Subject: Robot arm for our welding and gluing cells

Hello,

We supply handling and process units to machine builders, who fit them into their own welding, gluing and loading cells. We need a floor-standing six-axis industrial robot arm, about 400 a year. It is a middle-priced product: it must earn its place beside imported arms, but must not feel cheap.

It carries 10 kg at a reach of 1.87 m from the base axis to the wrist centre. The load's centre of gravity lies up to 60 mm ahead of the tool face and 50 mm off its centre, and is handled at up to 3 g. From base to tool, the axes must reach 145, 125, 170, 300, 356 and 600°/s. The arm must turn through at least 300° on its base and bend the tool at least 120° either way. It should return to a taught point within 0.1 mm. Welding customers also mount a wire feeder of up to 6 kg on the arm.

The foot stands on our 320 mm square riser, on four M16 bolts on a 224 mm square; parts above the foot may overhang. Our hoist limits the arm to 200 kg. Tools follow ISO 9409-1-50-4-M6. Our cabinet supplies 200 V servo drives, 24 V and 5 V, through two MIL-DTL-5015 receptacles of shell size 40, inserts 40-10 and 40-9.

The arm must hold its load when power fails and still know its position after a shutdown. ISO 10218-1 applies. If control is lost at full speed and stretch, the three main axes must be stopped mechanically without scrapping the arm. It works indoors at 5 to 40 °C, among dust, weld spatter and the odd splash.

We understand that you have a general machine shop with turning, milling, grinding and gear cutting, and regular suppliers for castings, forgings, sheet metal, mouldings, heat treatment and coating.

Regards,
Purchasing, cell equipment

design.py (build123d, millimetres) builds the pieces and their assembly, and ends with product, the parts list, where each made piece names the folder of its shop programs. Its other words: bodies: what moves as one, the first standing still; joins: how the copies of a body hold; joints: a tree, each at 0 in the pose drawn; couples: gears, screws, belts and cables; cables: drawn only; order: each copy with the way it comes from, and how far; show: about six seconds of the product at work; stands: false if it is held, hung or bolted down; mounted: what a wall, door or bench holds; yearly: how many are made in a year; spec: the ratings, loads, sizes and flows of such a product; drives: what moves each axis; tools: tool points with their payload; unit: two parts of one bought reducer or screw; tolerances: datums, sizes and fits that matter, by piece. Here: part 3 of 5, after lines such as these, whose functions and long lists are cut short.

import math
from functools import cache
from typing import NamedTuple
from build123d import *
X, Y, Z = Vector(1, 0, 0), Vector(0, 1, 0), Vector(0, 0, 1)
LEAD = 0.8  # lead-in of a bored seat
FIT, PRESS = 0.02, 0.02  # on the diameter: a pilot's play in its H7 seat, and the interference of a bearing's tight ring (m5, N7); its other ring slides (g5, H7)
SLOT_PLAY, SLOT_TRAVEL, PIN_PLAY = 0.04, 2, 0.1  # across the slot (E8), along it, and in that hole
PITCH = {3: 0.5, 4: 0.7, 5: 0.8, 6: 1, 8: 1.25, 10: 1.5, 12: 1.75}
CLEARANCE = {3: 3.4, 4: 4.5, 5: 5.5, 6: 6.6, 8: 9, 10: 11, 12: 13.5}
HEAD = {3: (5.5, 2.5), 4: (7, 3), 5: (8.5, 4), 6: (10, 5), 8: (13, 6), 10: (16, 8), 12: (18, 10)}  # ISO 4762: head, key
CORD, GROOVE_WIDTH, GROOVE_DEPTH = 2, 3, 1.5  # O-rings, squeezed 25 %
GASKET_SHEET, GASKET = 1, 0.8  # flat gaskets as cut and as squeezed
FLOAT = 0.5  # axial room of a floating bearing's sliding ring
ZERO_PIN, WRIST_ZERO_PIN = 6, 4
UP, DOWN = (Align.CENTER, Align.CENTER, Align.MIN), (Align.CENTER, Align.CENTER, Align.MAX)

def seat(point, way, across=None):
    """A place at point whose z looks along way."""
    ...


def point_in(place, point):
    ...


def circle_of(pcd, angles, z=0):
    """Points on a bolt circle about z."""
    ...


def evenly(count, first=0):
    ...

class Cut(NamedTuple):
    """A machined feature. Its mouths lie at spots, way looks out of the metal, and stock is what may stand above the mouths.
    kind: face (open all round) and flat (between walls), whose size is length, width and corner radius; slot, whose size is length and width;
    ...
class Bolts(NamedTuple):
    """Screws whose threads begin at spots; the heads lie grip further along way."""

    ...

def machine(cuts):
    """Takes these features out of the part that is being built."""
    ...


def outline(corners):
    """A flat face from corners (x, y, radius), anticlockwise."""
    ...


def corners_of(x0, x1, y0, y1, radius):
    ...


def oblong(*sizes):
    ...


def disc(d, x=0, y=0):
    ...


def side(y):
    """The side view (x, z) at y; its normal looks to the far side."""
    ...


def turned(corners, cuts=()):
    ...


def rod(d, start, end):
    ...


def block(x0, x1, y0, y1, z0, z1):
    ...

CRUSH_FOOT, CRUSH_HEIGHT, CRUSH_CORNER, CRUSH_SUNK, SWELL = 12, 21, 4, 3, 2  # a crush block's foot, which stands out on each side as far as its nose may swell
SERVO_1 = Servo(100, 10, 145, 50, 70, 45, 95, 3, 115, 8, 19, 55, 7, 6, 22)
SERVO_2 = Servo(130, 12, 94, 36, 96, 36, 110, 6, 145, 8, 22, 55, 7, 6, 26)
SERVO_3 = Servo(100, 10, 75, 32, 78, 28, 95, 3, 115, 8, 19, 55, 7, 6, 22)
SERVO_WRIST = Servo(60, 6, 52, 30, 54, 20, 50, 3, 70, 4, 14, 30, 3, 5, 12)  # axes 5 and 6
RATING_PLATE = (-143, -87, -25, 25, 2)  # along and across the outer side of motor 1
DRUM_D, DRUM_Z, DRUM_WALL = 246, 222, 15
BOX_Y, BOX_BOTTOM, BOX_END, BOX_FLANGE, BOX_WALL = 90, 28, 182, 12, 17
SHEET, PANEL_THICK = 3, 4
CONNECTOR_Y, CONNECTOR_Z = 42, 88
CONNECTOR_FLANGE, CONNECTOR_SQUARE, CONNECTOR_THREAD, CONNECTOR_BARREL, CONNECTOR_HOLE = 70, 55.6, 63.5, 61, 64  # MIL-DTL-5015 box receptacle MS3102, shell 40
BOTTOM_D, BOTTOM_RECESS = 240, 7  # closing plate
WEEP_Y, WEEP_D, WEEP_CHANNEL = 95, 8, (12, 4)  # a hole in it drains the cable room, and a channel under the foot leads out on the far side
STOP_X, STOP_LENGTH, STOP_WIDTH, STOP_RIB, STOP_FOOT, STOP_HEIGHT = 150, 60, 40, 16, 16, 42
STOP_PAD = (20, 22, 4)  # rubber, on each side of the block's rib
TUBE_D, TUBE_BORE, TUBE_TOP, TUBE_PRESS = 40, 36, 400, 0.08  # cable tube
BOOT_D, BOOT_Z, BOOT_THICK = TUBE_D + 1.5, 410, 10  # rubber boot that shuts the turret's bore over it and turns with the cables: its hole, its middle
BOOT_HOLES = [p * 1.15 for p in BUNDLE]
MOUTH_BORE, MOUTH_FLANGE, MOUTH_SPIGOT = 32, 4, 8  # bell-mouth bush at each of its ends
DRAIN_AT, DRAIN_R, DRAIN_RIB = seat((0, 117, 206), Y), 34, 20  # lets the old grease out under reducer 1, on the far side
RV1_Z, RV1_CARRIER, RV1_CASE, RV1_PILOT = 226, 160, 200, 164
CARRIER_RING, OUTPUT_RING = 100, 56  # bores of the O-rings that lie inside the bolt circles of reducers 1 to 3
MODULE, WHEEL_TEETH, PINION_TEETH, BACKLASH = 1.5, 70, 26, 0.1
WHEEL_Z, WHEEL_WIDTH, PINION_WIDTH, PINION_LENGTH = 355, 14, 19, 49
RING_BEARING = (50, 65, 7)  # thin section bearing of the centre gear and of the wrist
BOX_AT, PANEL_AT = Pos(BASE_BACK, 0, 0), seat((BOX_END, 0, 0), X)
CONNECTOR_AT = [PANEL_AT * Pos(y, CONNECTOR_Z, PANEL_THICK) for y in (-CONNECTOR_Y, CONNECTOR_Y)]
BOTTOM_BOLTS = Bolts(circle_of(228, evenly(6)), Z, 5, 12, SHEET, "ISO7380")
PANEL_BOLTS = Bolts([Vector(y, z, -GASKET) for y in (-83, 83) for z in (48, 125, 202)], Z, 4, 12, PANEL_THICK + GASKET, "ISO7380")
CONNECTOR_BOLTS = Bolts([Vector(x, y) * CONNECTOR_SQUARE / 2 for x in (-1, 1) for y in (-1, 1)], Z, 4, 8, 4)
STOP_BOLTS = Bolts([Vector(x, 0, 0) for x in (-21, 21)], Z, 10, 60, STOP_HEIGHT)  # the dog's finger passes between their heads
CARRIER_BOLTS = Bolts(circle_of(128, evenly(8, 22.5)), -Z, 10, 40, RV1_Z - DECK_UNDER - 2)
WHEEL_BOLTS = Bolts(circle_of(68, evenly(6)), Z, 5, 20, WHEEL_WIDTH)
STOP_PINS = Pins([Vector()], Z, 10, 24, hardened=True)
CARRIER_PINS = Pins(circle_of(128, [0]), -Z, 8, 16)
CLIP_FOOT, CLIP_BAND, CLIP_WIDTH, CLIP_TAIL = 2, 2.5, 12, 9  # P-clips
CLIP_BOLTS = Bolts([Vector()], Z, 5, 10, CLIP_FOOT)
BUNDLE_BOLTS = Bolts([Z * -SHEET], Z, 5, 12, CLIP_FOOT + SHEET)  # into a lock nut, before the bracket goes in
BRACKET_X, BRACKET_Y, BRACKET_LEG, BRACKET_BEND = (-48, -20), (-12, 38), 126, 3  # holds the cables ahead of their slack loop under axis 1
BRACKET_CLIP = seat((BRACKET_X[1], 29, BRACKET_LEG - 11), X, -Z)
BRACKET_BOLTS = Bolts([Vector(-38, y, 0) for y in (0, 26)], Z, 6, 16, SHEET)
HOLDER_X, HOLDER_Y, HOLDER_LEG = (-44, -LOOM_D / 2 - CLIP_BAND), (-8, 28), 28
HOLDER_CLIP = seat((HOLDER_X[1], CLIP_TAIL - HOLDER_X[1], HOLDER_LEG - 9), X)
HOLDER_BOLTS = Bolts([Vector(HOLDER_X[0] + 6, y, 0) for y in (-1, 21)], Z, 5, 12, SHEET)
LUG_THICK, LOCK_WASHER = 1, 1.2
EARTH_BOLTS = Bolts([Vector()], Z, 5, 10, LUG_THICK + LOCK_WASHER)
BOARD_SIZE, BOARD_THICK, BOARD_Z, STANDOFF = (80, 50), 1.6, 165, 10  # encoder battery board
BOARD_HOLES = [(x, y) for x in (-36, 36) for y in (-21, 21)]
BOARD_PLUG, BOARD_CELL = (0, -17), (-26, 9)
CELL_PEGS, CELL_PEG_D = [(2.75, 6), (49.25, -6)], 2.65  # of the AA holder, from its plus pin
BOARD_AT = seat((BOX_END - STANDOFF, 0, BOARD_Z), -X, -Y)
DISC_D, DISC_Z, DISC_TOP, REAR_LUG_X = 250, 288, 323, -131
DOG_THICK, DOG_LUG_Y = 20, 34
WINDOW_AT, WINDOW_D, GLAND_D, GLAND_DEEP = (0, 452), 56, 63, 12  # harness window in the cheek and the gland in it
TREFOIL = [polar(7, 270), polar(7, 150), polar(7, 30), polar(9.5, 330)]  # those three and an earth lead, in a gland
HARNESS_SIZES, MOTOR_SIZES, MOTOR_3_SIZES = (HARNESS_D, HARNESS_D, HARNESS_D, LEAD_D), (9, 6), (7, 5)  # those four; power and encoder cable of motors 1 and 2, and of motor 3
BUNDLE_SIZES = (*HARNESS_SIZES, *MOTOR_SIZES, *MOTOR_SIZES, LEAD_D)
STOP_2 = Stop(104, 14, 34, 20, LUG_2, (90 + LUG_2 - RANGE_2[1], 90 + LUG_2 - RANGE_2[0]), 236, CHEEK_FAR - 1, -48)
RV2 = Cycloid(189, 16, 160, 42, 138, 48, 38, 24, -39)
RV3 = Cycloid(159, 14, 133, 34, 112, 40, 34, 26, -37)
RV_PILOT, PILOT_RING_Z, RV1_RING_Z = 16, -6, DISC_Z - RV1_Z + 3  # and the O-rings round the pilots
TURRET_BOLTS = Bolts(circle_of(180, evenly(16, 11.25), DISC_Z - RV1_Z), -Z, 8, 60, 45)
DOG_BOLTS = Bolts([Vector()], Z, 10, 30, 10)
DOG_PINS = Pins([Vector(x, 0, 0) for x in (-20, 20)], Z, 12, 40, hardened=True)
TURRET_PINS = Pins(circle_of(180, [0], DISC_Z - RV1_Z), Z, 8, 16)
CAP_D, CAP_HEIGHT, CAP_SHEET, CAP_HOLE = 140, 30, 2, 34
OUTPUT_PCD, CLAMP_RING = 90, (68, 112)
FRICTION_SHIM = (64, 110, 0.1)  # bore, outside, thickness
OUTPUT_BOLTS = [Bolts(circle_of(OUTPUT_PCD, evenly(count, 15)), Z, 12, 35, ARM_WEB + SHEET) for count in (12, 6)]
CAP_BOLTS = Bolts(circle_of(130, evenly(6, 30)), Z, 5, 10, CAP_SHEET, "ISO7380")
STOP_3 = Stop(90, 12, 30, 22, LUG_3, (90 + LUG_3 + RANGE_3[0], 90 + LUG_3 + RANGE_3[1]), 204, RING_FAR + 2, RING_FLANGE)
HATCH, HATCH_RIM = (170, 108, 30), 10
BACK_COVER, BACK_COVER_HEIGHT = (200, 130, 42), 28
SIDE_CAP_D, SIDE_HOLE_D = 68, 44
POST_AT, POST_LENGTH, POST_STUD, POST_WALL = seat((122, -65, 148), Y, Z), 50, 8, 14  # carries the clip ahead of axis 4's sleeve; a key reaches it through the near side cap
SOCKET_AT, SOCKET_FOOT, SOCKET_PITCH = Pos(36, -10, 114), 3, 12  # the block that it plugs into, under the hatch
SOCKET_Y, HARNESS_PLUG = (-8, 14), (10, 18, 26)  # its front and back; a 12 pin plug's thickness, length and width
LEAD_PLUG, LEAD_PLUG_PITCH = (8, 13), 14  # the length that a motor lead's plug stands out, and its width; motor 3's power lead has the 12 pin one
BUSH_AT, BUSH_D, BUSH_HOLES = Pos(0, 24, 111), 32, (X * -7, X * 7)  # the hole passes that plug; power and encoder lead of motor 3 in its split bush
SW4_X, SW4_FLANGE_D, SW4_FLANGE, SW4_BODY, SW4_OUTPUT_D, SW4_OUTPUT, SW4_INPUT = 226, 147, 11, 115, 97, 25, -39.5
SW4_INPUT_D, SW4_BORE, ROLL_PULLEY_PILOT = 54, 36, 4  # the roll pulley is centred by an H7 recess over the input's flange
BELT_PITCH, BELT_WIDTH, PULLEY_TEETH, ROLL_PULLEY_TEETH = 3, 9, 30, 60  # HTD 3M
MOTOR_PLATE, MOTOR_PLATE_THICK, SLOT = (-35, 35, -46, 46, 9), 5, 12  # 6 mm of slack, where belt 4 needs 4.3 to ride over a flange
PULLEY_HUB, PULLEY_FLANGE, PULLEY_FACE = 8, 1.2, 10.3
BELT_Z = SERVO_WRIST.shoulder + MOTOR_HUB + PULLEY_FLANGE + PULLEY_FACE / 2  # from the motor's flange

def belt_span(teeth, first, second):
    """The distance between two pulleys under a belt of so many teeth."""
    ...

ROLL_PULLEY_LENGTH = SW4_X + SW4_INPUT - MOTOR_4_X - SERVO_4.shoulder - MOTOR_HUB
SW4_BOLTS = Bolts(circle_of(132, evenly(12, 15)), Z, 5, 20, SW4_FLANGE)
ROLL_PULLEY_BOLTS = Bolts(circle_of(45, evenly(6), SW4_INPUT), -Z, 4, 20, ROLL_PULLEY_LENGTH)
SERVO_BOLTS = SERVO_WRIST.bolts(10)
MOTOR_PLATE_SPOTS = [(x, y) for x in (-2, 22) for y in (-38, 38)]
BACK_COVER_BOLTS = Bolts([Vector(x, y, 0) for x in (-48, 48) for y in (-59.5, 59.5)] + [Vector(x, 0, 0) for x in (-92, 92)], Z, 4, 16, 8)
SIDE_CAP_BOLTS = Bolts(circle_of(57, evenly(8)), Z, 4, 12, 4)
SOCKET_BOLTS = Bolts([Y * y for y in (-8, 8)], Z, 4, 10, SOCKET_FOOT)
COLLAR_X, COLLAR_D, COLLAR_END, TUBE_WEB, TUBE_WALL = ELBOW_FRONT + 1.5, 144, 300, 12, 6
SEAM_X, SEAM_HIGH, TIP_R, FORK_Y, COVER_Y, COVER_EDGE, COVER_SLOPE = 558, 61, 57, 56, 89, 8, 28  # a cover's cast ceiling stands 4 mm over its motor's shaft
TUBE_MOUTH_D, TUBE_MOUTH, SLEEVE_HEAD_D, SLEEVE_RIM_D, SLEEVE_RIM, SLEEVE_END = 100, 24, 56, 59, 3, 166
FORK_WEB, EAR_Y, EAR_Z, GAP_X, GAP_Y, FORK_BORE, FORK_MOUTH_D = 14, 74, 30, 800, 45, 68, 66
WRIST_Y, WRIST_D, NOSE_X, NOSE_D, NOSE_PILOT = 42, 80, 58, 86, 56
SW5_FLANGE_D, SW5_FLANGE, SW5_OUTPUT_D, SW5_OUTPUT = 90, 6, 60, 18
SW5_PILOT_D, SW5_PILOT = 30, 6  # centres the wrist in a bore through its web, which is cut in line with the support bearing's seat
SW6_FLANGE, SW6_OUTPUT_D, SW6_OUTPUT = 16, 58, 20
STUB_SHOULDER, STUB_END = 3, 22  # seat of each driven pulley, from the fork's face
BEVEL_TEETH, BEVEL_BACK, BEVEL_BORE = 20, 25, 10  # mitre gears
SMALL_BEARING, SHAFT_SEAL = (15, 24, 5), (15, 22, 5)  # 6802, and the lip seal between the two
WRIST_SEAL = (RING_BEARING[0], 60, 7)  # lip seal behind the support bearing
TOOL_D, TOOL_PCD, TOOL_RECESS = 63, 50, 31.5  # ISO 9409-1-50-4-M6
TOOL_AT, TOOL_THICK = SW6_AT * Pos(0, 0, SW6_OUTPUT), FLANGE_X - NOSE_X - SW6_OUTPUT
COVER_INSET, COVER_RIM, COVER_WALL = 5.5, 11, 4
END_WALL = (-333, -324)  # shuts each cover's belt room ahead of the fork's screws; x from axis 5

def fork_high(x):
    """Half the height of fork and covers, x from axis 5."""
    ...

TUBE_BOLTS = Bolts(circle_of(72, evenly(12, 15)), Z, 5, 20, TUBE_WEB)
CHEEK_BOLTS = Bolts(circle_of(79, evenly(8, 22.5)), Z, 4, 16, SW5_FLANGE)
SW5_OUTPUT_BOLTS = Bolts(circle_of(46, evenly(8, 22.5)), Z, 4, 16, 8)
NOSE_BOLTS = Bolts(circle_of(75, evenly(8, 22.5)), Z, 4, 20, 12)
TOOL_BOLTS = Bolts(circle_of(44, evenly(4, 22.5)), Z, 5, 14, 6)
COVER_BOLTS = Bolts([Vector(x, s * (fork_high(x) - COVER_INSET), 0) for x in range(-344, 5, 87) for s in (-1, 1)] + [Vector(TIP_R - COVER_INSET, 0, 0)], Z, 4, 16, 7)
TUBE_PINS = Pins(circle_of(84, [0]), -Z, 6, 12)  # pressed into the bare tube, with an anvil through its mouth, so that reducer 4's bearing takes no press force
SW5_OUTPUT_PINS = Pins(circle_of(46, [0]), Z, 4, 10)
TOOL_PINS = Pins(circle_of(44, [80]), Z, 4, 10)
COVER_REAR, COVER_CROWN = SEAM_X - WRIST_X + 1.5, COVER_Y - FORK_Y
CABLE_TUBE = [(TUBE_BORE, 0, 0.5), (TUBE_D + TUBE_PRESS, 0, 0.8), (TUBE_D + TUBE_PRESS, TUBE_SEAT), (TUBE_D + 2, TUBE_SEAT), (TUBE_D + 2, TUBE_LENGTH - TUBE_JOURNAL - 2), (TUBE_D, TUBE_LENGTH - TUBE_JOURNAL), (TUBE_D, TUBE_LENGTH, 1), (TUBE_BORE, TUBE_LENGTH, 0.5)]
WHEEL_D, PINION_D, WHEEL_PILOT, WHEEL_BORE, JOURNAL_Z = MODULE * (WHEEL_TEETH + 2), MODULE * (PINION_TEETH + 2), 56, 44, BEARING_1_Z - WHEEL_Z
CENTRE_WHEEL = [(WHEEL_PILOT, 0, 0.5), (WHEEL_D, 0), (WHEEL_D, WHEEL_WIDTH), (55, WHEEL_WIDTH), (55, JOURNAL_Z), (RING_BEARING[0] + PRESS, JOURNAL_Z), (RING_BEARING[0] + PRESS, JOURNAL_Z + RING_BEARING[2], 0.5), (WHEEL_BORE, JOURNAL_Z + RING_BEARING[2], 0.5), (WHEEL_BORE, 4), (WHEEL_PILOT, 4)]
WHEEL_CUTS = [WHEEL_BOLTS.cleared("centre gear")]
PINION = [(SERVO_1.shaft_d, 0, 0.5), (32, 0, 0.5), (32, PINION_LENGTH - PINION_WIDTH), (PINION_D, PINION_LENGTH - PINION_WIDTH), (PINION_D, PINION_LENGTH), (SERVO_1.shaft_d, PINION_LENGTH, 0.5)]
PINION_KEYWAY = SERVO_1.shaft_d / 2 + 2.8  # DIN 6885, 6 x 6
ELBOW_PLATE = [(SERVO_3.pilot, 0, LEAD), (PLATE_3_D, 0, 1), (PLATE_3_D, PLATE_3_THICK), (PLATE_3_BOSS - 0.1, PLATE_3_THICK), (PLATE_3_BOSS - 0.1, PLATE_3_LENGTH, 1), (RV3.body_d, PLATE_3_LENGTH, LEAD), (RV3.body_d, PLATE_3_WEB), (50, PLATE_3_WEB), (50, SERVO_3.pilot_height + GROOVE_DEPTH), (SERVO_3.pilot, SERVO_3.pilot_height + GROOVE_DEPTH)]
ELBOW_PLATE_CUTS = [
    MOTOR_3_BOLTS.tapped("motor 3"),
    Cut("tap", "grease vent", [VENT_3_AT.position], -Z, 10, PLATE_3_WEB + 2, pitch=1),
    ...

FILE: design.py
SIDE_CAP = [(0, -4), (SIDE_HOLE_D - 0.1, -4, 0.5), (SIDE_HOLE_D - 0.1, 0), (SIDE_CAP_D, 0), (SIDE_CAP_D, 8, 0.5), (0, 8)]
SIDE_CAP_CUTS = [SIDE_CAP_BOLTS.sunk("cap screws", 4), SIDE_CAP_BOLTS.cleared("cap screws")]

SLEEVE_Z = SLEEVE_END - SW4_X - SW4_OUTPUT
ROLL_SLEEVE = [(25, SLEEVE_Z, 1), (32, SLEEVE_Z, 0.5), (32, 0), (SLEEVE_RIM_D - 0.3, 0), (SLEEVE_RIM_D - 0.3, SLEEVE_RIM), (SLEEVE_HEAD_D - 0.2, SLEEVE_RIM), (SLEEVE_HEAD_D - 0.2, TUBE_WEB, LEAD), (25, TUBE_WEB, 2)]  # its rim lies between reducer 4 and the forearm

# The bevel shaft turns under a belt pull that stands still: its bearings' inner rings are pressed on, their outer rings slide, and a circlip shuts the stack.
CIRCLIP_GROOVE, CIRCLIP_THICK, CIRCLIP_SLOT = 14.3, 1, 1.1  # DIN 471, 15 x 1
PULLEY_Y, SHAFT_END = FORK_Y + STUB_SHOULDER, FORK_Y + STUB_END
INNER_BEARING_Y, CIRCLIP_Y = BEVEL_BACK + 2, PULLEY_Y - 3
OUTER_BEARING_Y = CIRCLIP_Y - SMALL_BEARING[2]
SHAFT_SEAL_Y, CARTRIDGE_BORE = OUTER_BEARING_Y - 2 - SHAFT_SEAL[2], 20
SEAL_TRACK = (SHAFT_SEAL[0] - 0.1, SHAFT_SEAL_Y - 4, OUTER_BEARING_Y - 1)  # diameter, from, to: hardened, and ground under the journal so that the inner bearing passes without scoring it
WRIST_TRACK = WRIST_SEAL[0] - 0.1  # the wrist's seal runs on the cartridge's nose: hard anodised, and under the journal so that it passes the support bearing unscored
NOSE_Z, JOURNAL_END, SMALL_SEAT = INNER_BEARING_Y - FORK_Y, WRIST_Y - RING_BEARING[2] - FORK_Y, SMALL_BEARING[1]
CARTRIDGE = [
    (36, SW5_FLANGE, 0.5), (SW5_FLANGE_D, SW5_FLANGE, 0.5), (SW5_FLANGE_D, 0), (FORK_BORE - FIT, 0), (FORK_BORE - FIT, GAP_Y - FORK_Y, LEAD), (55, GAP_Y - FORK_Y), (55, WRIST_Y + FLOAT - FORK_Y),
    (RING_BEARING[0] - FIT, WRIST_Y + FLOAT - FORK_Y), (RING_BEARING[0] - FIT, JOURNAL_END), (WRIST_TRACK, JOURNAL_END - 0.5), (WRIST_TRACK, NOSE_Z + 1.5), (WRIST_TRACK - 1.5, NOSE_Z), (SMALL_SEAT, NOSE_Z, 0.4), (SMALL_SEAT, NOSE_Z + SMALL_BEARING[2]),
    (CARTRIDGE_BORE, NOSE_Z + SMALL_BEARING[2]), (CARTRIDGE_BORE, SHAFT_SEAL_Y - FORK_Y), (SHAFT_SEAL[1], SHAFT_SEAL_Y - FORK_Y), (SHAFT_SEAL[1], OUTER_BEARING_Y - FORK_Y, 0.3),
    (SMALL_SEAT, OUTER_BEARING_Y - FORK_Y), (SMALL_SEAT, STUB_SHOULDER, 0.4), (36, STUB_SHOULDER),
]
CARTRIDGE_CUTS = [CHEEK_BOLTS.cleared("fork")]


class Key(NamedTuple):
    """A parallel key, DIN 6885 A, on +x of a shaft: depth in the shaft, and the z of its middle."""

    shaft_d: int
    width: int
    length: int
    depth: float
    z: float

    def keyseat(self):
        return Cut("flat", f"keyseat {self.width} wide", [Vector(self.shaft_d / 2 - self.depth, 0, self.z)], X, (self.width, self.length, self.width / 2 - 0.01), stock=self.depth + 0.5)


# Each mitre gear is keyed, and drawn by an end screw against a shim that is chosen to set the mesh. The key bears 45 MPa at the motor's peak of 1.9 N m.
BEVEL_FACE, SHIM, GEAR_WASHER = 12, 0.5, 1.5
PULLEY_KEY, GEAR_KEY = Key(SERVO_WRIST.shaft_d, SERVO_WRIST.key, 14, 3, PULLEY_Y + 10.5), Key(BEVEL_BORE, 3, 10, 1.8, 19)
GEAR_BOLTS = Bolts([Z * (BEVEL_FACE + 0.5)], -Z, 4, 10, GEAR_WASHER + 0.5)
GEAR_SEAT = [(0, BEVEL_FACE + 0.5), (BEVEL_BORE - FIT, BEVEL_FACE + 0.5, 0.5), (BEVEL_BORE - FIT, BEVEL_BACK + SHIM)]
BEVEL_JOURNAL = SMALL_BEARING[0] + PRESS / 2
BEVEL_SHAFT = [*GEAR_SEAT, (17.5, BEVEL_BACK + SHIM), (17.5, INNER_BEARING_Y), (BEVEL_JOURNAL, INNER_BEARING_Y), (BEVEL_JOURNAL, PULLEY_Y - 0.5), (SERVO_WRIST.shaft_d - FIT, PULLEY_Y), (SERVO_WRIST.shaft_d - FIT, SHAFT_END, 0.5), (0, SHAFT_END)]
BEVEL_SHAFT_CUTS = [GEAR_KEY.keyseat(), PULLEY_KEY.keyseat(), GEAR_BOLTS.tapped("end screw")]

TOOL_PILOT = SW6_FLANGE + 0.5 - SW6_OUTPUT
TOOL_FLANGE = [(0, 0), (SW6_OUTPUT_D, 0), (SW6_OUTPUT_D, TOOL_PILOT, 0.3), (TOOL_D, TOOL_PILOT, 0.3), (TOOL_D, TOOL_THICK, LEAD), (TOOL_RECESS, TOOL_THICK, 0.4), (TOOL_RECESS, TOOL_THICK - 6), (0, TOOL_THICK - 6)]
TOOL_CUTS = [
    TOOL_BOLTS.sunk("reducer 6", TOOL_THICK - TOOL_BOLTS.grip),
    TOOL_BOLTS.cleared("reducer 6"),
    Cut("tap", "tool screws, ISO 9409-1", circle_of(TOOL_PCD, evenly(4, 45), TOOL_THICK), Z, 6, TOOL_THICK + 2, pitch=PITCH[6]),
    Cut("ream", "tool dowel, ISO 9409-1", circle_of(TOOL_PCD, [0], TOOL_THICK), Z, 6, TOOL_THICK + 1),
    TOOL_PINS.on(Pos(0, 0, TOOL_THICK)).eased("dowel of reducer 6", TOOL_THICK)._replace(way=Z),
]


def involute(angle):
    return math.tan(angle) - angle


def half_tooth(teeth, radius):
    """Half the angle that a 20 degree tooth takes at this radius."""
    pitch, pressure = MODULE * teeth / 2, math.radians(20)
    return (math.pi * MODULE - BACKLASH) / (4 * pitch) + involute(pressure) - involute(math.acos(min(1, pitch * math.cos(pressure) / radius)))


def tooth_gaps(teeth):
    """The gaps of a spur gear that has a tooth on +x."""
    root, tip = MODULE * (teeth / 2 - 1.25), MODULE * (teeth / 2 + 1.1)
    start = max(root + 0.3, MODULE * teeth / 2 * math.cos(math.radians(20)))
    radii = [start + (tip - start) * k / 4 for k in range(5)]
    flank = [Vector(r, 0).rotate(Axis.Z, math.degrees(math.pi / teeth - half_tooth(teeth, r))) for r in radii]
    other, foot = [Vector(p.X, -p.Y) for p in flank], Vector(root, flank[0].Y - 0.2)
    gap = Face(Wire([Edge.make_spline(other), Edge.make_line(other[-1], flank[-1]), Edge.make_spline(flank[::-1]), *Wire.make_polygon([flank[0], foot, (root, -foot.Y), other[0]], close=False).edges()]))
    return [gap.rotate(Axis.Z, a) for a in evenly(teeth, 180 / teeth)]


def make_cable_tube():
    return turned(CABLE_TUBE)


def make_centre_wheel():
    with BuildPart() as wheel:
        add(turned(CENTRE_WHEEL, WHEEL_CUTS))
        extrude(tooth_gaps(WHEEL_TEETH), amount=WHEEL_WIDTH, dir=Z, mode=Mode.SUBTRACT)
    return wheel.part


def make_pinion():
    with BuildPart() as pinion:
        add(turned(PINION))
        extrude([gap.moved(Pos(0, 0, PINION_LENGTH)) for gap in tooth_gaps(PINION_TEETH)], amount=PINION_WIDTH, dir=-Z, mode=Mode.SUBTRACT)
        Box(PINION_KEYWAY, SERVO_1.key, PINION_LENGTH, align=(Align.MIN, Align.CENTER, Align.MIN), mode=Mode.SUBTRACT)
    return pinion.part


def make_elbow_motor_plate():
    return turned(ELBOW_PLATE, ELBOW_PLATE_CUTS)


def make_side_cap():
    return turned(SIDE_CAP, SIDE_CAP_CUTS)


def make_roll_sleeve():
    return turned(ROLL_SLEEVE)


def make_bevel_cartridge():
    return turned(CARTRIDGE, CARTRIDGE_CUTS)


def make_bevel_shaft():
    with BuildPart() as shaft:
        add(turned(BEVEL_SHAFT, BEVEL_SHAFT_CUTS))
        for d, start, end in (SEAL_TRACK, (CIRCLIP_GROOVE, CIRCLIP_Y, CIRCLIP_Y + CIRCLIP_SLOT)):
            add(make_washer(d, BEVEL_JOURNAL + 1, end - start).moved(Pos(0, 0, start)), mode=Mode.SUBTRACT)
    return shaft.part


def make_tool_flange():
    return turned(TOOL_FLANGE, TOOL_CUTS)

# ================================================================ sawn, milled, spun and laser-cut pieces, and the board
# A runaway at full speed and reach brings 380 J: the soft finger then bends about 18 mm at 17 to 25 kN, and is changed.
# At 25 kN each of its hardened dowels takes 28 kN of the 100 that shear it, and presses on its hole with 120 MPa.
STOP_CUTS = [
    Cut("flat", "flanks of the rib", [Vector(0, s * (STOP_RIB / 2 + 10), STOP_FOOT) for s in (-1, 1)], Z, (STOP_LENGTH + 22, 20, 8), stock=STOP_HEIGHT - STOP_FOOT),
    STOP_BOLTS.cleared("stop screws"),
    STOP_PINS.entered("dowel"),
]
DOG_FINGER, DOG_REACH, DOG_HEAD = 16, 62, (DOG_LUG_Y - 1, 13)
DOG_SIDE = [(DOG_FINGER / 2, -DOG_REACH, 2), (DOG_FINGER / 2, -DOG_HEAD[1], 7), (DOG_HEAD[0], -DOG_HEAD[1], 3), (*DOG_HEAD, 3)]
DOG_OUTLINE = DOG_SIDE + [(-x, y, r) for x, y, r in DOG_SIDE[::-1]]
DOG_CUTS = [DOG_BOLTS.sunk("dog screw", DOG_THICK - DOG_BOLTS.grip), DOG_BOLTS.cleared("dog screw"), DOG_PINS.on(Pos(0, 0, DOG_THICK)).seated("dowels", DOG_THICK)._replace(size=DOG_PINS.d + PIN_PLAY)]


def make_stop_block():
    with BuildPart() as stop:
        Box(STOP_LENGTH, STOP_WIDTH, STOP_HEIGHT, align=UP)
        machine(STOP_CUTS)
    return stop.part


def make_stop_pad():
    with BuildPart() as pad:
        Box(*STOP_PAD, align=UP)
    return pad.part


def crush_cuts(stop):
    relief = CRUSH_HEIGHT - stop.nose
    return [Cut("flat", "relief under the nose", [Vector(5, 0, relief)], -Z, (stop.length + 10, stop.nose + 24, 6), stock=relief), stop.bolts.sunk("screw", CRUSH_HEIGHT - stop.bolts.grip), stop.bolts.cleared("screw", 1)]


def crush_block(stop):
    with BuildPart() as piece:
        extrude(outline(stop.plan()), amount=CRUSH_HEIGHT)
        machine(crush_cuts(stop))
    return piece.part


def make_shoulder_crush_block():
    return crush_block(STOP_2)


def make_elbow_crush_block():
    return crush_block(STOP_3)


def make_stop_dog():
    with BuildPart() as dog:
        extrude(outline(DOG_OUTLINE), amount=DOG_THICK)
        machine(DOG_CUTS)
    return dog.part


CAP_CROWN, CAP_BEND = 25, 6  # a 45 degree cone between crown and flange
CAP_CUTS = [CAP_BOLTS.cleared("cap screws")]


def make_arm_cap():
    shift, foot = CAP_SHEET * math.tan(math.pi / 8), CAP_CROWN + CAP_HEIGHT
    inside = [(CAP_HOLE / 2, CAP_HEIGHT, 0), (CAP_CROWN, CAP_HEIGHT, CAP_BEND), (foot, 0, CAP_BEND), (CAP_D / 2, 0, 0)]
    outside = [(CAP_D / 2, CAP_SHEET, 0), (foot + shift, CAP_SHEET, CAP_BEND - CAP_SHEET), (CAP_CROWN + shift, CAP_HEIGHT + CAP_SHEET, CAP_BEND + CAP_SHEET), (CAP_HOLE / 2, CAP_HEIGHT + CAP_SHEET, 0)]
    with BuildPart() as cap:
        revolve(Plane.XZ * outline(inside + outside), axis=Axis.Z)
        machine(CAP_CUTS)
    return cap.part


def closing_plate_flat():
    with BuildSketch() as flat:
        Circle(BOTTOM_D / 2)
        with Locations(*BOTTOM_BOLTS.spots):
            Circle(CLEARANCE[BOTTOM_BOLTS.d] / 2, mode=Mode.SUBTRACT)
        with Locations((0, -WEEP_Y)):
            Circle(WEEP_D / 2, mode=Mode.SUBTRACT)
    return flat.sketch


def make_closing_plate():
    with BuildPart() as plate:
        extrude(closing_plate_flat(), amount=SHEET)
    return plate.part


def clamp_ring_flat():
    """The elbow uses every other hole."""
    with BuildSketch() as flat:
        Circle(CLAMP_RING[1] / 2)
        Circle(CLAMP_RING[0] / 2, mode=Mode.SUBTRACT)
        with Locations(*OUTPUT_BOLTS[0].spots):
            Circle(CLEARANCE[OUTPUT_BOLTS[0].d] / 2, mode=Mode.SUBTRACT)
    return flat.sketch


def make_clamp_ring():
    with BuildPart() as ring:
        extrude(clamp_ring_flat(), amount=SHEET)
    return ring.part


class Gasket(NamedTuple):
    """Corners of its outline and its window, and the screws that pass through it."""

    outside: list
    window: list
    bolts: Bolts


def along_fork(x, inset, radius):
    """A corner below and one above axis 4, inset from the fork's edge."""
    return [(x, s * (fork_high(x) - inset), radius) for s in (-1, 1)]


def fork_gasket():
    """It follows the cover's rim and end wall; two tails run back beside the fork's ear."""
    rear, wall = COVER_REAR + 0.5, END_WALL[0]
    below, above = zip(along_fork(rear, 0, 1), along_fork(rear, COVER_RIM, 1), along_fork(wall, COVER_RIM, 1))
    outside = [*along_fork(TIP_R, 0, TIP_R - 1), *above, *below[::-1]]
    return Gasket(outside, along_fork(TIP_R - COVER_RIM, COVER_RIM, TIP_R - COVER_RIM - 1) + along_fork(END_WALL[1], COVER_RIM, 2)[::-1], COVER_BOLTS)


PANEL = (1 - BOX_Y, BOX_Y - 1, BOX_BOTTOM + 1, DRUM_Z - 1, 10)
PANEL_GASKET = Gasket(corners_of(*PANEL), corners_of(-77.5, 77.5, BOX_BOTTOM + 11, DRUM_Z - 18, 8), PANEL_BOLTS)
HATCH_GASKET = Gasket(*(corners_of(-length / 2, length / 2, -width / 2, width / 2, corner) for length, width, corner in (BACK_COVER, HATCH)), BACK_COVER_BOLTS)
COVER_GASKET = fork_gasket()


def die_cut(gasket):
    with BuildPart() as sheet:
        with BuildSketch():
            add(outline(gasket.outside))
            add(outline(gasket.window), mode=Mode.SUBTRACT)
            with Locations(*[(p.X, p.Y) for p in gasket.bolts.spots]):
                Circle(CLEARANCE[gasket.bolts.d] / 2, mode=Mode.SUBTRACT)
        extrude(amount=GASKET_SHEET)
    return sheet.part


def make_panel_gasket():
    return die_cut(PANEL_GASKET)


def make_hatch_gasket():
    return die_cut(HATCH_GASKET)


def make_cover_gasket():
    return die_cut(COVER_GASKET)


class Angle(NamedTuple):
    """A bent bracket: x and y of its foot, the height of its leg, its screws, and the place of its clip."""

    x: tuple
    y: tuple
    leg: int
    bolts: Bolts
    clip: Location

    @property
    def cuts(self):
        return [BUNDLE_BOLTS.on(self.clip).cleared("cable clip", 0.5)]


CABLE_BRACKET, CLIP_BRACKET = Angle(BRACKET_X, BRACKET_Y, BRACKET_LEG, BRACKET_BOLTS, BRACKET_CLIP), Angle(HOLDER_X, HOLDER_Y, HOLDER_LEG, HOLDER_BOLTS, HOLDER_CLIP)


def bent(angle):
    (back, front), (y0, y1) = angle.x, angle.y
    section = outline([(back, 0, 0), (front, 0, BRACKET_BEND + SHEET), (front, angle.leg, 0), (front - SHEET, angle.leg, 0), (front - SHEET, SHEET, BRACKET_BEND), (back, SHEET, 0)])
    with BuildPart() as bracket:
        extrude(side(y0) * section, amount=y1 - y0, dir=Y)
        machine([angle.bolts.cleared("bracket screws"), *angle.cuts])
    return bracket.part


def make_cable_bracket():
    return bent(CABLE_BRACKET)


def make_clip_bracket():
    return bent(CLIP_BRACKET)


STANDOFF_BOLTS = Bolts([point_in(PANEL_AT.inverse() * BOARD_AT, (x, y, -STANDOFF)) for x, y in BOARD_HOLES], Z, 3, 8, PANEL_THICK, "ISO7380")
PANEL_CUTS = [CONNECTOR_BOLTS.on(PANEL_AT.inverse() * place).tapped("connector", PANEL_THICK) for place in CONNECTOR_AT] + [STANDOFF_BOLTS.cleared("standoffs")]


def panel_flat():
    with BuildSketch() as flat:
        add(oblong(*PANEL))
        with Locations((-CONNECTOR_Y, CONNECTOR_Z), (CONNECTOR_Y, CONNECTOR_Z)):
            Circle(CONNECTOR_HOLE / 2, mode=Mode.SUBTRACT)
        with Locations(*PANEL_BOLTS.spots):
            Circle(CLEARANCE[PANEL_BOLTS.d] / 2, mode=Mode.SUBTRACT)
    return flat.sketch


def make_connector_panel():
    with BuildPart() as panel:
        extrude(panel_flat(), amount=PANEL_THICK)
        machine(PANEL_CUTS)
    return panel.part


MOTOR_PLATE_CUTS = [SERVO_BOLTS.tapped("motor", MOTOR_PLATE_THICK), Cut("seat", "motor's pilot", [Vector()], -Z, SERVO_WRIST.pilot, MOTOR_PLATE_THICK + 0.5, cored=SERVO_WRIST.pilot - 1)]


def motor_plate_flat():
    """Its slots slacken the belt enough to ride over a pulley's flange, and tension it."""
    with BuildSketch() as flat:
        add(oblong(*MOTOR_PLATE))
        Circle(SERVO_WRIST.pilot / 2 - 0.5, mode=Mode.SUBTRACT)
        with Locations(*MOTOR_PLATE_SPOTS):
            SlotCenterToCenter(SLOT, CLEARANCE[4], mode=Mode.SUBTRACT)
    return flat.sketch


def make_motor_plate():
    with BuildPart() as plate:
        extrude(motor_plate_flat(), amount=MOTOR_PLATE_THICK)
        machine(MOTOR_PLATE_CUTS)
    return plate.part


def make_battery_board():
    with BuildPart() as board:
        with BuildSketch():
            Rectangle(*BOARD_SIZE)
            with Locations(*BOARD_HOLES):
                Circle(1.6, mode=Mode.SUBTRACT)
            with Locations(BOARD_CELL), Locations(*CELL_PEGS):
                Circle(CELL_PEG_D / 2, mode=Mode.SUBTRACT)
        extrude(amount=BOARD_THICK)
    return board.part


# ================================================================ bought units
def threaded(bolts):
    return bolts.tapped("")._replace(kind="recess")


def pinned(pins):
    return pins.seated("")._replace(kind="recess")


def key_on(shaft_d, width, start, end, play=0):
    """A parallel key on +x, or with play its keyway."""
    return block(0, shaft_d / 2 + 0.4 * width + 15 * play, -width / 2 - play, width / 2 + play, start, end)


def servo_section(m, inset=0):
    """The square frame, relieved at the corners for the flange screws."""
    with BuildSketch() as section:
        RectangleRounded(m.square - 2 * inset, m.square - 2 * inset, 3)
        with PolarLocations(m.pcd / 2 - HEAD[m.screw][0] / 2 - 1, 4, 45):
            add(oblong(0, 40, -30, 30, 0), mode=Mode.SUBTRACT)
    return section.sketch


def servo_socket(m, kind):
    tip, way = m.lead(kind)
    if m.square < 100:
        return [block(m.cap_d / 2 - 7 if kind == "encoder" else m.square / 2 - 1, m.square / 2 + m.socket, tip.Y - 7, tip.Y + 7, tip.Z - 18, tip.Z)]
    return [block(m.cap_d / 2 - 12 if kind == "encoder" else m.square / 2 - 1, m.square / 2 + m.socket, tip.Y - 11, tip.Y + 11, tip.Z - 32, tip.Z - 12), rod(m.socket - 3, tip - way * 13, tip)]


def make_servo_frame(m):
    """Flange, stator and both bearings."""
    with BuildPart() as frame:
        extrude(oblong(-m.square / 2, m.square / 2, -m.square / 2, m.square / 2, m.square / 15), amount=-m.flange)
        extrude(servo_section(m, 1).moved(Pos(0, 0, -m.flange)), amount=m.flange - m.frame)
        Cylinder((m.pilot - FIT) / 2, m.pilot_height, align=UP)
        if m == SERVO_1:
            extrude(Plane.ZY.offset(m.square / 2 - 1) * oblong(*RATING_PLATE), amount=1.5)
        add([rod(0.5 * m.square + 1, (0, 0, -m.flange - 6), (0, 0, 8 - m.frame)), rod(m.shaft_d + 3.6, (0, 0, m.pilot_height), (0, 0, -m.frame))], mode=Mode.SUBTRACT)
        machine([m.bolts(0).cleared("")._replace(kind="recess", depth=m.flange)])
    return frame.part


def make_servo_brake(m):
    with BuildPart() as brake:
        extrude(servo_section(m, 0.3).moved(Pos(0, 0, -m.frame)), amount=-m.brake)
        chamfer(brake.faces().sort_by(Axis.Z)[0].edges(), 1.5)
        add(servo_socket(m, "power"))
        add([rod(m.shaft_d + 3.6, (0, 0, -m.frame), (0, 0, -m.frame - m.brake)), rod(0.6 * m.square + 1, (0, 0, -m.frame - 7.5), (0, 0, -m.frame - 12.5))], mode=Mode.SUBTRACT)
    return brake.part


def make_servo_encoder(m):
    back = -m.frame - m.brake
    with BuildPart() as encoder:
        with Locations((0, 0, back)):
            Cylinder(m.cap_d / 2, m.cap, align=DOWN)
        fillet(encoder.edges().sort_by(Axis.Z)[0], m.cap_d / 16)
        add(servo_socket(m, "encoder"))
        add(rod(0.5 * m.cap_d + 1, (0, 0, back), (0, 0, back - 9)), mode=Mode.SUBTRACT)
    return encoder.part


def shaft_end(m, length=0, grip=0):
    return Bolts([Z * m.shaft], Z, 6, length, grip)


END_BOLTS = {SERVO_1: shaft_end(SERVO_1, 16, 3), SERVO_2: shaft_end(SERVO_2, 25, RV2.gear - RV2.motor - SERVO_2.shaft), SERVO_3: shaft_end(SERVO_3, 25, RV3.gear - RV3.motor - SERVO_3.shaft)}


def make_servo_rotor(m):
    """Keyed shaft, magnets, brake disc and code disc."""
    d, journal, back = m.shaft_d - FIT, m.shaft_d + 3.5, -m.frame - m.brake
    steps = [(d, m.shaft, m.shoulder), (journal, m.shoulder, back - 4), (0.5 * m.square, -m.flange - 6.5, 8.5 - m.frame), (0.6 * m.square, -m.frame - 8, -m.frame - 12), (0.5 * m.cap_d, back - 4, back - 6)]
    with BuildPart() as rotor:
        add([rod(size, (0, 0, start), (0, 0, end)) for size, start, end in steps])
        add(key_on(d, m.key, m.shoulder + 4, m.shaft - 2))
        machine([threaded(END_BOLTS[m])] if m in END_BOLTS else [])
    return rotor.part


def race(d, start, end):
    """Corners of a reducer's main bearing, drawn as a rib of the output that rises from start to end, or as the groove of the case that falls."""
    play = 0.05 * (end < start)
    return [(d, start + play), (d + 4, start + play), (d + 4, end - play), (d, end - play)]


def ring_groove(d, z):
    """Corners, rising, of the groove for an O-ring round a pilot."""
    low, high = z - GROOVE_WIDTH / 2, z + GROOVE_WIDTH / 2
    return [(d - FIT, low), (d - 2 * GROOVE_DEPTH, low), (d - 2 * GROOVE_DEPTH, high), (d - FIT, high)]


def make_reducer_1_carrier():
    sump = 2 * DRAIN_R + 12
    return turned([(60, 4), (sump, 4), (sump, 0), (RV1_CARRIER - FIT, 0, 0.5), *race(RV1_CARRIER - FIT, 22, 46), (RV1_CARRIER - FIT, 54), (60, 54)], [threaded(CARRIER_BOLTS), pinned(CARRIER_PINS), Cut("groove", "", [Vector()], -Z, CARRIER_RING - 1)])


def make_reducer_1_case():
    top = DISC_Z - RV1_Z
    return turned([(RV1_CARRIER + 0.1, 6), (RV1_CASE, 6, 1), (RV1_CASE, 12), (RV1_CASE - 3, 13), (RV1_CASE - 3, top, 1), (RV1_PILOT - FIT, top), *ring_groove(RV1_PILOT, RV1_RING_Z), (RV1_PILOT - FIT, top + 6, 0.5), (142, top + 6), (142, 54.3), (RV1_CARRIER + 0.1, 54.3), *race(RV1_CARRIER + 0.1, 46, 22)], [TURRET_BOLTS.sunk("", 12), TURRET_BOLTS.cleared(""), pinned(TURRET_PINS)])


def make_reducer_1_centre_gear():
    top = WHEEL_Z - RV1_Z
    return turned([(WHEEL_BORE, 14), (59.9, 14), (59.9, top - 10), (82, top - 10), (82, top), (WHEEL_PILOT - FIT, top), (WHEEL_PILOT - FIT, top + 3, 0.5), (WHEEL_BORE, top + 3)], [threaded(WHEEL_BOLTS.on(Pos(0, 0, top)))])


def make_cycloid_case(r, holes):
    bore = r.output_d + 0.1
    return turned([(bore, -RV_PILOT), (r.body_d - FIT, -RV_PILOT, LEAD), *ring_groove(r.body_d, PILOT_RING_Z), (r.body_d - FIT, 0), (r.flange_d, 0), (r.flange_d, r.flange, 0.5), (r.body_d, r.flange), (r.body_d, r.body, LEAD), (bore, r.body), *race(bore, r.body - 10, -6)], [holes])


def make_cycloid_output(r, bolts, pins):
    bore, face = r.gear_d + 0.6, Pos(0, 0, r.output)
    return turned([(bore, 1 - RV_PILOT), (r.output_d - FIT, 1 - RV_PILOT), *race(r.output_d - FIT, -6, r.body - 10), (r.output_d - FIT, r.output, 0.5), (bore, r.output)], [threaded(bolts.on(face)), pinned(pins.on(face)), Cut("groove", "", [Z * r.output], Z, OUTPUT_RING - 1)])


def make_cycloid_input_gear(r, m):
    """Its keyway is DIN 6885 D10 on the motor's h9 key: 0.03 to 0.11 of play."""
    start, end = r.motor + m.shoulder + 0.5, r.motor + m.shaft
    with BuildPart() as gear:
        add(turned([(m.shaft_d, start, 0.5), (r.gear_d, start), (r.gear_d, r.gear), (CLEARANCE[6], r.gear), (CLEARANCE[6], end), (m.shaft_d, end)]))
        add(key_on(m.shaft_d, m.key, start, end, 0.02), mode=Mode.SUBTRACT)
    return gear.part


def make_reducer_4_housing():
    bore = SW4_OUTPUT_D + 0.1
    return turned([(44.1, -30), (SW4_BODY - FIT, -30, LEAD), (SW4_BODY - FIT, 0), (SW4_FLANGE_D, 0), (SW4_FLANGE_D, SW4_FLANGE), (SW4_BODY, SW4_FLANGE), (SW4_BODY, SW4_OUTPUT - 4, LEAD), (bore, SW4_OUTPUT - 4), *race(bore, 16, 7), (bore, 2), (44.1, 2)], [SW4_BOLTS.cleared("")._replace(kind="recess", depth=SW4_FLANGE)])


def make_reducer_4_output():
    return turned([(45, 2.3), (SW4_OUTPUT_D - FIT, 2.3), *race(SW4_OUTPUT_D - FIT, 7, 16), (SW4_OUTPUT_D - FIT, SW4_OUTPUT, 0.5), (45, SW4_OUTPUT)], [threaded(TUBE_BOLTS.on(Pos(0, 0, SW4_OUTPUT))), TUBE_PINS.on(Pos(0, 0, SW4_OUTPUT)).eased("")._replace(kind="recess")])


def make_reducer_4_input():
    return turned([(SW4_BORE, SW4_INPUT), (SW4_INPUT_D - FIT, SW4_INPUT, 0.5), (SW4_INPUT_D - FIT, -30.4), (44, -30.4), (44, SW4_OUTPUT - 0.5), (SW4_BORE, SW4_OUTPUT - 0.5)], [threaded(ROLL_PULLEY_BOLTS)])


def make_reducer_5_housing():
    bore, end = SW5_OUTPUT_D + 0.1, GAP_Y - FORK_Y + 0.5
    return turned([(17.6, 2), (36, 2), (36, SW5_FLANGE), (SW5_FLANGE_D, SW5_FLANGE, 0.5), (SW5_FLANGE_D, 0), (FORK_BORE - FIT, 0), (FORK_BORE - FIT, end, 0.5), (bore, end), *race(bore, -6, -9.5)[::-1], (bore, -4), (17.6, -4)], [CHEEK_BOLTS.cleared("")._replace(kind="recess", depth=SW5_FLANGE)])


SW5_FACE = seat((0, 0, -SW5_OUTPUT), -Z)
SW5_THREADS = SW5_OUTPUT_BOLTS.on(SW5_FACE)


def make_reducer_5_output():
    return turned([(0, -SW5_OUTPUT - SW5_PILOT), (SW5_PILOT_D - FIT, -SW5_OUTPUT - SW5_PILOT, 0.5), (SW5_PILOT_D - FIT, -SW5_OUTPUT), (SW5_OUTPUT_D - FIT, -SW5_OUTPUT, 0.5), *race(SW5_OUTPUT_D - FIT, -9.5, -6), (SW5_OUTPUT_D - FIT, -4.3), (30.6, -4.3), (30.6, -12), (0, -12)], [threaded(SW5_THREADS), pinned(SW5_OUTPUT_PINS.on(SW5_FACE))])


def make_reducer_5_input():
    m = SERVO_WRIST
    with BuildPart() as shaft:
        add(turned([(0, -11.7), (30, -11.7), (30, -4.3), (17.5, -4.3), (17.5, STUB_SHOULDER), (m.shaft_d - FIT, STUB_SHOULDER), (m.shaft_d - FIT, STUB_END, 0.5), (0, STUB_END)]))
        add(key_on(m.shaft_d - FIT, m.key, STUB_SHOULDER + 4, STUB_END - 2))
    return shaft.part


def make_reducer_6_housing():
    bore, nose = SW6_OUTPUT_D + 0.1, INNER_BEARING_Y - NOSE_X
    corners = [(14.1, nose), (30, nose, 1), (30, -14), (NOSE_PILOT - FIT, -14, 0.5), (NOSE_PILOT - FIT, 0), (NOSE_D, 0, 0.5), (NOSE_D, SW6_FLANGE, 1), (bore, SW6_FLANGE), *race(bore, 14, 8), (bore, 4), (30.6, 4), (30.6, -10), (14.1, -10)]
    zero = Cut("recess", "zero of axis 6: a gauge joins it to the tool's dowel hole", circle_of(75, [0], SW6_FLANGE), Z, WRIST_ZERO_PIN, 6)
    return turned(corners, [NOSE_BOLTS.sunk("", SW6_FLANGE - NOSE_BOLTS.grip), NOSE_BOLTS.cleared(""), zero])


def make_reducer_6_output():
    return turned([(0, 4.3), (SW6_OUTPUT_D - FIT, 4.3), *race(SW6_OUTPUT_D - FIT, 8, 14), (SW6_OUTPUT_D - FIT, SW6_OUTPUT, 0.4), (0, SW6_OUTPUT)], [threaded(TOOL_BOLTS.on(Pos(0, 0, SW6_OUTPUT))), pinned(TOOL_PINS.on(Pos(0, 0, SW6_OUTPUT)))])


def make_reducer_6_input():
    """About the wrist centre, as its mitre gear."""
    return turned([*GEAR_SEAT, (14, BEVEL_BACK + SHIM), (14, NOSE_X - 9.7), (30, NOSE_X - 9.7), (30, NOSE_X + 4), (0, NOSE_X + 4)], [GEAR_KEY.keyseat(), threaded(GEAR_BOLTS)])


def make_mitre_gear():
    """The apex of its cones at the origin, a tooth on +x."""
    r = MODULE * BEVEL_TEETH / 2
    cone, flank = r * math.sqrt(2), []
    for height in (-1.25 * MODULE, -0.7 * MODULE, 0, 0.55 * MODULE, MODULE):
        thick = (cone + height) * half_tooth(BEVEL_TEETH * math.sqrt(2), cone + height) - 0.03
        flank.append((math.tan(math.pi / 4 + math.atan(height / cone)), math.degrees(thick / (r + height / math.sqrt(2)))))
    tooth = [(s, -a) for s, a in flank] + flank[::-1]
    rims = [Wire.make_polygon([Vector(s * z, 0, z).rotate(Axis.Z, turn + a) for turn in evenly(BEVEL_TEETH) for s, a in tooth]) for z in (8, BEVEL_BACK + 1)]
    with BuildPart() as gear:
        add(turned([(BEVEL_BORE, BEVEL_FACE), (17.6, BEVEL_FACE), (23.2, 9.2), (33.2, 13.4), (25, 17.5), (20, 17.5), (20, BEVEL_BACK), (BEVEL_BORE, BEVEL_BACK)]))
        add(Solid.make_loft(rims, ruled=True), mode=Mode.INTERSECT)
        add(key_on(BEVEL_BORE, GEAR_KEY.width, BEVEL_FACE, BEVEL_BACK, 0.01), mode=Mode.SUBTRACT)
    return gear.part


BELT_LAND, BELT_BACK, PULLEY_SCREW_Z = 0.381, 0.8, 5.4


def pulley_rim(teeth, start):
    """The toothed part between its two flanges; a groove lies on +x."""
    r = teeth * BELT_PITCH / math.tau - BELT_LAND
    groove = outline([(r - 1.28, -0.9, 0.6), (r + 0.3, -1.08, 0), (r + 0.3, 1.08, 0), (r - 1.28, 0.9, 0.6)])
    with BuildPart() as rim:
        with BuildSketch(Plane.XY.offset(start + PULLEY_FLANGE)):
            Circle(r)
            add([groove.rotate(Axis.Z, a) for a in evenly(teeth)], mode=Mode.SUBTRACT)
        extrude(amount=PULLEY_FACE)
        with Locations((0, 0, start), (0, 0, start + PULLEY_FLANGE + PULLEY_FACE)):
            Cylinder(r + 2.05, PULLEY_FLANGE, align=UP)
    return rim.part


def make_pulley(hub):
    m = SERVO_WRIST
    with BuildPart() as pulley:
        add(pulley_rim(PULLEY_TEETH, hub))
        add(turned([(0, 0), (17.5, 0), (17.5, 1), (25, 1), (25, hub), (0, hub)]))
        add([rod(m.shaft_d, (0, 0, 0), (0, 0, m.shaft)), key_on(m.shaft_d, m.key, 0, m.shaft, 0.02), rod(4, (0, 0, PULLEY_SCREW_Z), (0, 13, PULLEY_SCREW_Z))], mode=Mode.SUBTRACT)
    return pulley.part


def make_roll_pulley():
    start, mouth = SW4_INPUT - ROLL_PULLEY_LENGTH, Z * (SW4_INPUT + ROLL_PULLEY_PILOT)
    with BuildPart() as pulley:
        add(pulley_rim(ROLL_PULLEY_TEETH, start))
        add(rod(SW4_INPUT_D + 6, Z * (start + PULLEY_FLANGE + PULLEY_FACE), mouth))
        add(rod(SW4_BORE, Z * start, mouth), mode=Mode.SUBTRACT)
        machine([Cut("seat", "", [mouth], Z, SW4_INPUT_D, ROLL_PULLEY_PILOT), ROLL_PULLEY_BOLTS.cleared("")])
    return pulley.part


def make_belt(teeth, second):
    """Round a motor's pulley at the origin and one of second teeth on +x."""
    r1, r2, span = PULLEY_TEETH * BELT_PITCH / math.tau, second * BELT_PITCH / math.tau, belt_span(teeth, PULLEY_TEETH, second)
    wrap = math.pi / 2 + math.asin((r1 - r2) / span)
    run, half = span * math.sin(wrap), teeth * BELT_PITCH / 2

    def along(s, out):
        if s > half or s < 0:
            x, y = along(-s if s < 0 else 2 * half - s, out)
            return x, -y
        if s < r1 * wrap + run:
            t, straight = min(s / r1, wrap), max(s - r1 * wrap, 0)
            return -(r1 + out) * math.cos(t) + straight * math.sin(t), (r1 + out) * math.sin(t) + straight * math.cos(t)
        return span + (r2 + out) * math.cos((half - s) / r2), (r2 + out) * math.sin((half - s) / r2)

    tooth = [(-0.95, -BELT_LAND + 0.02), (-0.5, -1.5), (0.5, -1.5), (0.95, -BELT_LAND + 0.02)]
    back = [along(s, BELT_BACK) for s in (0, r1 * wrap, r1 * wrap + run, half, 2 * half - r1 * wrap - run, -r1 * wrap)]
    with BuildPart() as belt:
        with BuildSketch(Plane.XY.offset(BELT_Z - BELT_WIDTH / 2)):
            with BuildLine():
                ThreePointArc(back[5], back[0], back[1])
                Line(back[1], back[2])
                ThreePointArc(back[2], back[3], back[4])
                Line(back[4], back[5])
            make_face()
            add(Face(Wire.make_polygon([along(k * BELT_PITCH + s, out) for k in range(teeth) for s, out in tooth][::-1])), mode=Mode.SUBTRACT)
        extrude(amount=BELT_WIDTH, dir=Z)
    return belt.part


def make_bearing_ring(sizes, outer):
    """The outer ring carries the balls and both seals."""
    bore, outside, width = sizes
    inner, lip = bore + 0.32 * (outside - bore), bore + 0.68 * (outside - bore)
    if outer:
        return turned([(inner + 0.1, 0.3), (lip, 0.3), (lip, 0), (outside, 0), (outside, width), (lip, width), (lip, width - 0.3), (inner + 0.1, width - 0.3)])
    return turned([(bore, 0), (inner, 0), (inner, width), (bore, width)])


def make_shaft_seal(sizes, track):
    """Its lip lies on the track, and its open side looks down, toward the grease."""
    bore, outside, width = sizes
    return turned([(outside, 0), (outside, width, 0.5), (bore + 2, width), (track, 2), (bore + 2.5, 1), (bore + 3.5, width - 1.5), (outside - 2.5, width - 1.5), (outside - 2.5, 0)])


def make_o_ring(bore):
    with BuildPart() as ring:
        Torus((bore + CORD) / 2, CORD / 2)
    return ring.part


def split_entry(corners, holes=TREFOIL, sizes=HARNESS_SIZES):
    """A rubber block that opens round finished cables and closes on them."""
    with BuildPart() as entry:
        add(turned(corners))
        add([rod(d, p - Z * 20, p + Z * 20) for d, p in zip(sizes, holes)], mode=Mode.SUBTRACT)
    return entry.part


def make_tube_boot():
    half = BOOT_THICK / 2
    return split_entry([(0, -half), (BOOT_D + 1, -half, 1), (BOOT_D + 1, half, 1.5), (0, half)], BOOT_HOLES, BUNDLE_SIZES)


def make_grommet():
    """About the middle of the cap's sheet."""
    half = [(CAP_HOLE + 0.5, CAP_SHEET / 2), (CAP_HOLE + 8, CAP_SHEET / 2), (CAP_HOLE + 8, 4, 1), (0, 4)]
    return split_entry([(c[0], -c[1], *c[2:]) for c in half[::-1]] + half)


def make_gland(hole):
    return split_entry([(0, -GLAND_DEEP), (hole + 1, -GLAND_DEEP, 1.5), (hole + 1, -1), (0, -1)])


def make_tube_mouth():
    bore, spigot = MOUTH_BORE / 2, TUBE_BORE / 2 + PRESS
    with BuildPart() as bush:
        revolve(Plane.XZ * outline([(bore, -MOUTH_SPIGOT, 1), (spigot, -MOUTH_SPIGOT, 0.5), (spigot, 0, 0), (TUBE_D / 2, 0, 0), (TUBE_D / 2, MOUTH_FLANGE, 0), (bore, MOUTH_FLANGE, MOUTH_FLANGE - 0.2)]), axis=Axis.Z)
    return bush.part


def make_lead_bush():
    return split_entry([(0, -6), (BUSH_D + 1, -6, 1), (BUSH_D + 1, 0), (BUSH_D + 5, 0), (BUSH_D + 5, 2, 0.5), (0, 2)], BUSH_HOLES, MOTOR_3_SIZES)


CONNECTOR_BACK, CONNECTOR_FRONT = -16, 26
SOCKET_GANGS = [Vector(SOCKET_PITCH * k, 0, SOCKET_FOOT + 1 + HARNESS_PLUG[2] / 2) for k in (2, 3, 4)]  # motor 3 and the brakes, the encoders, motors 4 to 6

SOCKET_END = SOCKET_GANGS[-1] + Vector(SOCKET_PITCH, sum(SOCKET_Y)) / 2
OUTLETS = {  # each lead's own plug, on the block's back or on the end that faces axis 4's sleeve
    **{lead: seat(SOCKET_GANGS[gang] + Vector(0, SOCKET_Y[1], row * LEAD_PLUG_PITCH / 2), Y) for lead, gang, row in (("power 3", 0, 0), ("encoder 3", 1, -1), ("encoder 4", 1, 1), ("earth", 2, -1), ("power 4", 2, 1))},
    **{f"{kind} {axis}": seat(SOCKET_END + Vector(0, column * (HARNESS_PLUG[0] + 1), row * LEAD_PLUG_PITCH) / 2, X) for kind, column in (("power", -1), ("encoder", 1)) for axis, row in ((5, -1), (6, 1))},
}


def make_base_connector():
    with BuildPart() as connector:
        with BuildSketch():
            RectangleRounded(CONNECTOR_FLANGE, CONNECTOR_FLANGE, 5)
        extrude(amount=CONNECTOR_BOLTS.grip)
        add(turned([(0, CONNECTOR_BACK), (CONNECTOR_BARREL, CONNECTOR_BACK, 1), (CONNECTOR_BARREL, 1), (CONNECTOR_THREAD, 1), (CONNECTOR_THREAD, CONNECTOR_FRONT, 1), (0, CONNECTOR_FRONT)]))
        machine([Cut("seat", "insert", [Z * CONNECTOR_FRONT], Z, CONNECTOR_THREAD - 6, 15)])
        machine([CONNECTOR_BOLTS.cleared("")])
    return connector.part


def make_harness_socket():
    """With the harness's three plugs in it, and those of the nine leads."""
    (front, back), (thick, length, width), first, last = SOCKET_Y, HARNESS_PLUG, SOCKET_GANGS[0], SOCKET_GANGS[-1]
    with BuildPart() as socket:
        extrude(oblong(-7, first.X, -back, back, 3), amount=SOCKET_FOOT)
        add(block(first.X - SOCKET_PITCH / 2, last.X + SOCKET_PITCH / 2, front, back, 0, first.Z + width / 2 + 1))
        add([block(p.X - thick / 2, p.X + thick / 2, front - length, front, p.Z - width / 2, p.Z + width / 2) for p in SOCKET_GANGS])
        for lead, place in OUTLETS.items():
            with Locations(place):
                Box(thick, width if lead == "power 3" else LEAD_PLUG[1], LEAD_PLUG[0], align=UP)
        machine([SOCKET_BOLTS.cleared("")])
    return socket.part


def clip_loop(bundle):
    """The middle of a P-clip's loop, from its screw."""
    r = bundle / 2 + CLIP_BAND
    return Vector(-r - CLIP_TAIL, 0, r)


def make_cable_clip(bundle):
    loop, half = clip_loop(bundle), Y * CLIP_WIDTH / 2
    with BuildPart() as clip:
        add([rod(2 * loop.Z - 0.2, loop - half, loop + half), block(loop.X, CLIP_WIDTH / 2, -half.Y, half.Y, 0, CLIP_FOOT)])
        add(rod(bundle, loop - half, loop + half), mode=Mode.SUBTRACT)
        machine([CLIP_BOLTS.cleared("")])
    return clip.part


EARTH_BARREL = Vector(20, 0, 6)


def make_earth_terminal():
    with BuildPart() as terminal:
        Cylinder(5, LUG_THICK, align=UP)
        add([block(0, 9, -2.5, 2.5, 0, LUG_THICK), block(8, 9, -2.5, 2.5, 0, EARTH_BARREL.Z), rod(5.6, EARTH_BARREL - X * 12, EARTH_BARREL)])
        machine([EARTH_BOLTS.cleared("")])
    return terminal.part


def make_washer(bore, outside, thick):
    return turned([(bore, 0), (outside, 0), (outside, thick), (bore, thick)])


def make_friction_shim():
    """The elbow uses every other hole for its screws, and one more for its dowel."""
    bore, outside, thick = FRICTION_SHIM
    with BuildPart() as shim:
        with BuildSketch():
            Circle(outside / 2)
            Circle(bore / 2, mode=Mode.SUBTRACT)
            with Locations(*OUTPUT_BOLTS[0].spots):
                Circle(CLEARANCE[OUTPUT_BOLTS[0].d] / 2, mode=Mode.SUBTRACT)
        extrude(amount=thick)
    return shim.part


def make_lock_nut():
    with BuildPart() as nut:
        with BuildSketch():
            RegularPolygon(4, 6, major_radius=False)
        extrude(amount=4.7)
        add(turned([(0, 4.7), (7.5, 4.7), (6.4, 6.2), (0, 6.2)]))
        Cylinder(2.5, 6.2, align=UP, mode=Mode.SUBTRACT)
    return nut.part


def make_dowel(d, length):
    """m6, in reamed holes."""
    return turned([(0, 0), (d + 0.01, 0, d / 10), (d + 0.01, length, d / 10), (0, length)])


def make_circlip():
    inner, lug = CIRCLIP_GROOVE / 2, 3.6
    with BuildPart() as ring:
        with BuildSketch():
            add([disc(CIRCLIP_GROOVE + 3.5, 0, 0.45), oblong(-5, 5, -inner - lug, -4, 0)])
            Circle(inner + lug, mode=Mode.INTERSECT)
            add([disc(CIRCLIP_GROOVE), oblong(-1.65, 1.65, -inner - lug, 0, 0), disc(1.7, -3.3, -8.4), disc(1.7, 3.3, -8.4)], mode=Mode.SUBTRACT)
        extrude(amount=CIRCLIP_THICK)
    return ring.part


def make_standoff():
    with BuildPart() as standoff:
        with BuildSketch():
            RegularPolygon(2.75, 6, major_radius=False)
            Circle(1.5, mode=Mode.SUBTRACT)
        extrude(amount=-STANDOFF)
    return standoff.part


def make_clip_post():
    with BuildPart() as post:
        with BuildSketch():
            RegularPolygon(4, 6, major_radius=False)
        extrude(amount=POST_LENGTH)
        Cylinder(CLIP_BOLTS.d / 2, POST_STUD, align=DOWN)
        machine([threaded(CLIP_BOLTS.on(Pos(0, 0, POST_LENGTH)))])
    return post.part


def make_key(key):
    """As it lies in its shaft."""
    with BuildPart() as piece:
        with BuildSketch(Plane.YZ.offset(key.shaft_d / 2 - key.depth)):
            with Locations((0, key.z)):
                SlotOverall(key.length - 0.1, key.width, rotation=90)
        extrude(amount=key.width)
    return piece.part


def socket_headed(corners, key, top, depth):
    with BuildPart() as screw:
        add(turned(corners))
        with BuildSketch(Plane.XY.offset(top)):
            RegularPolygon(key / 2, 6, major_radius=False)
        extrude(amount=-depth, mode=Mode.SUBTRACT)
    return screw.part
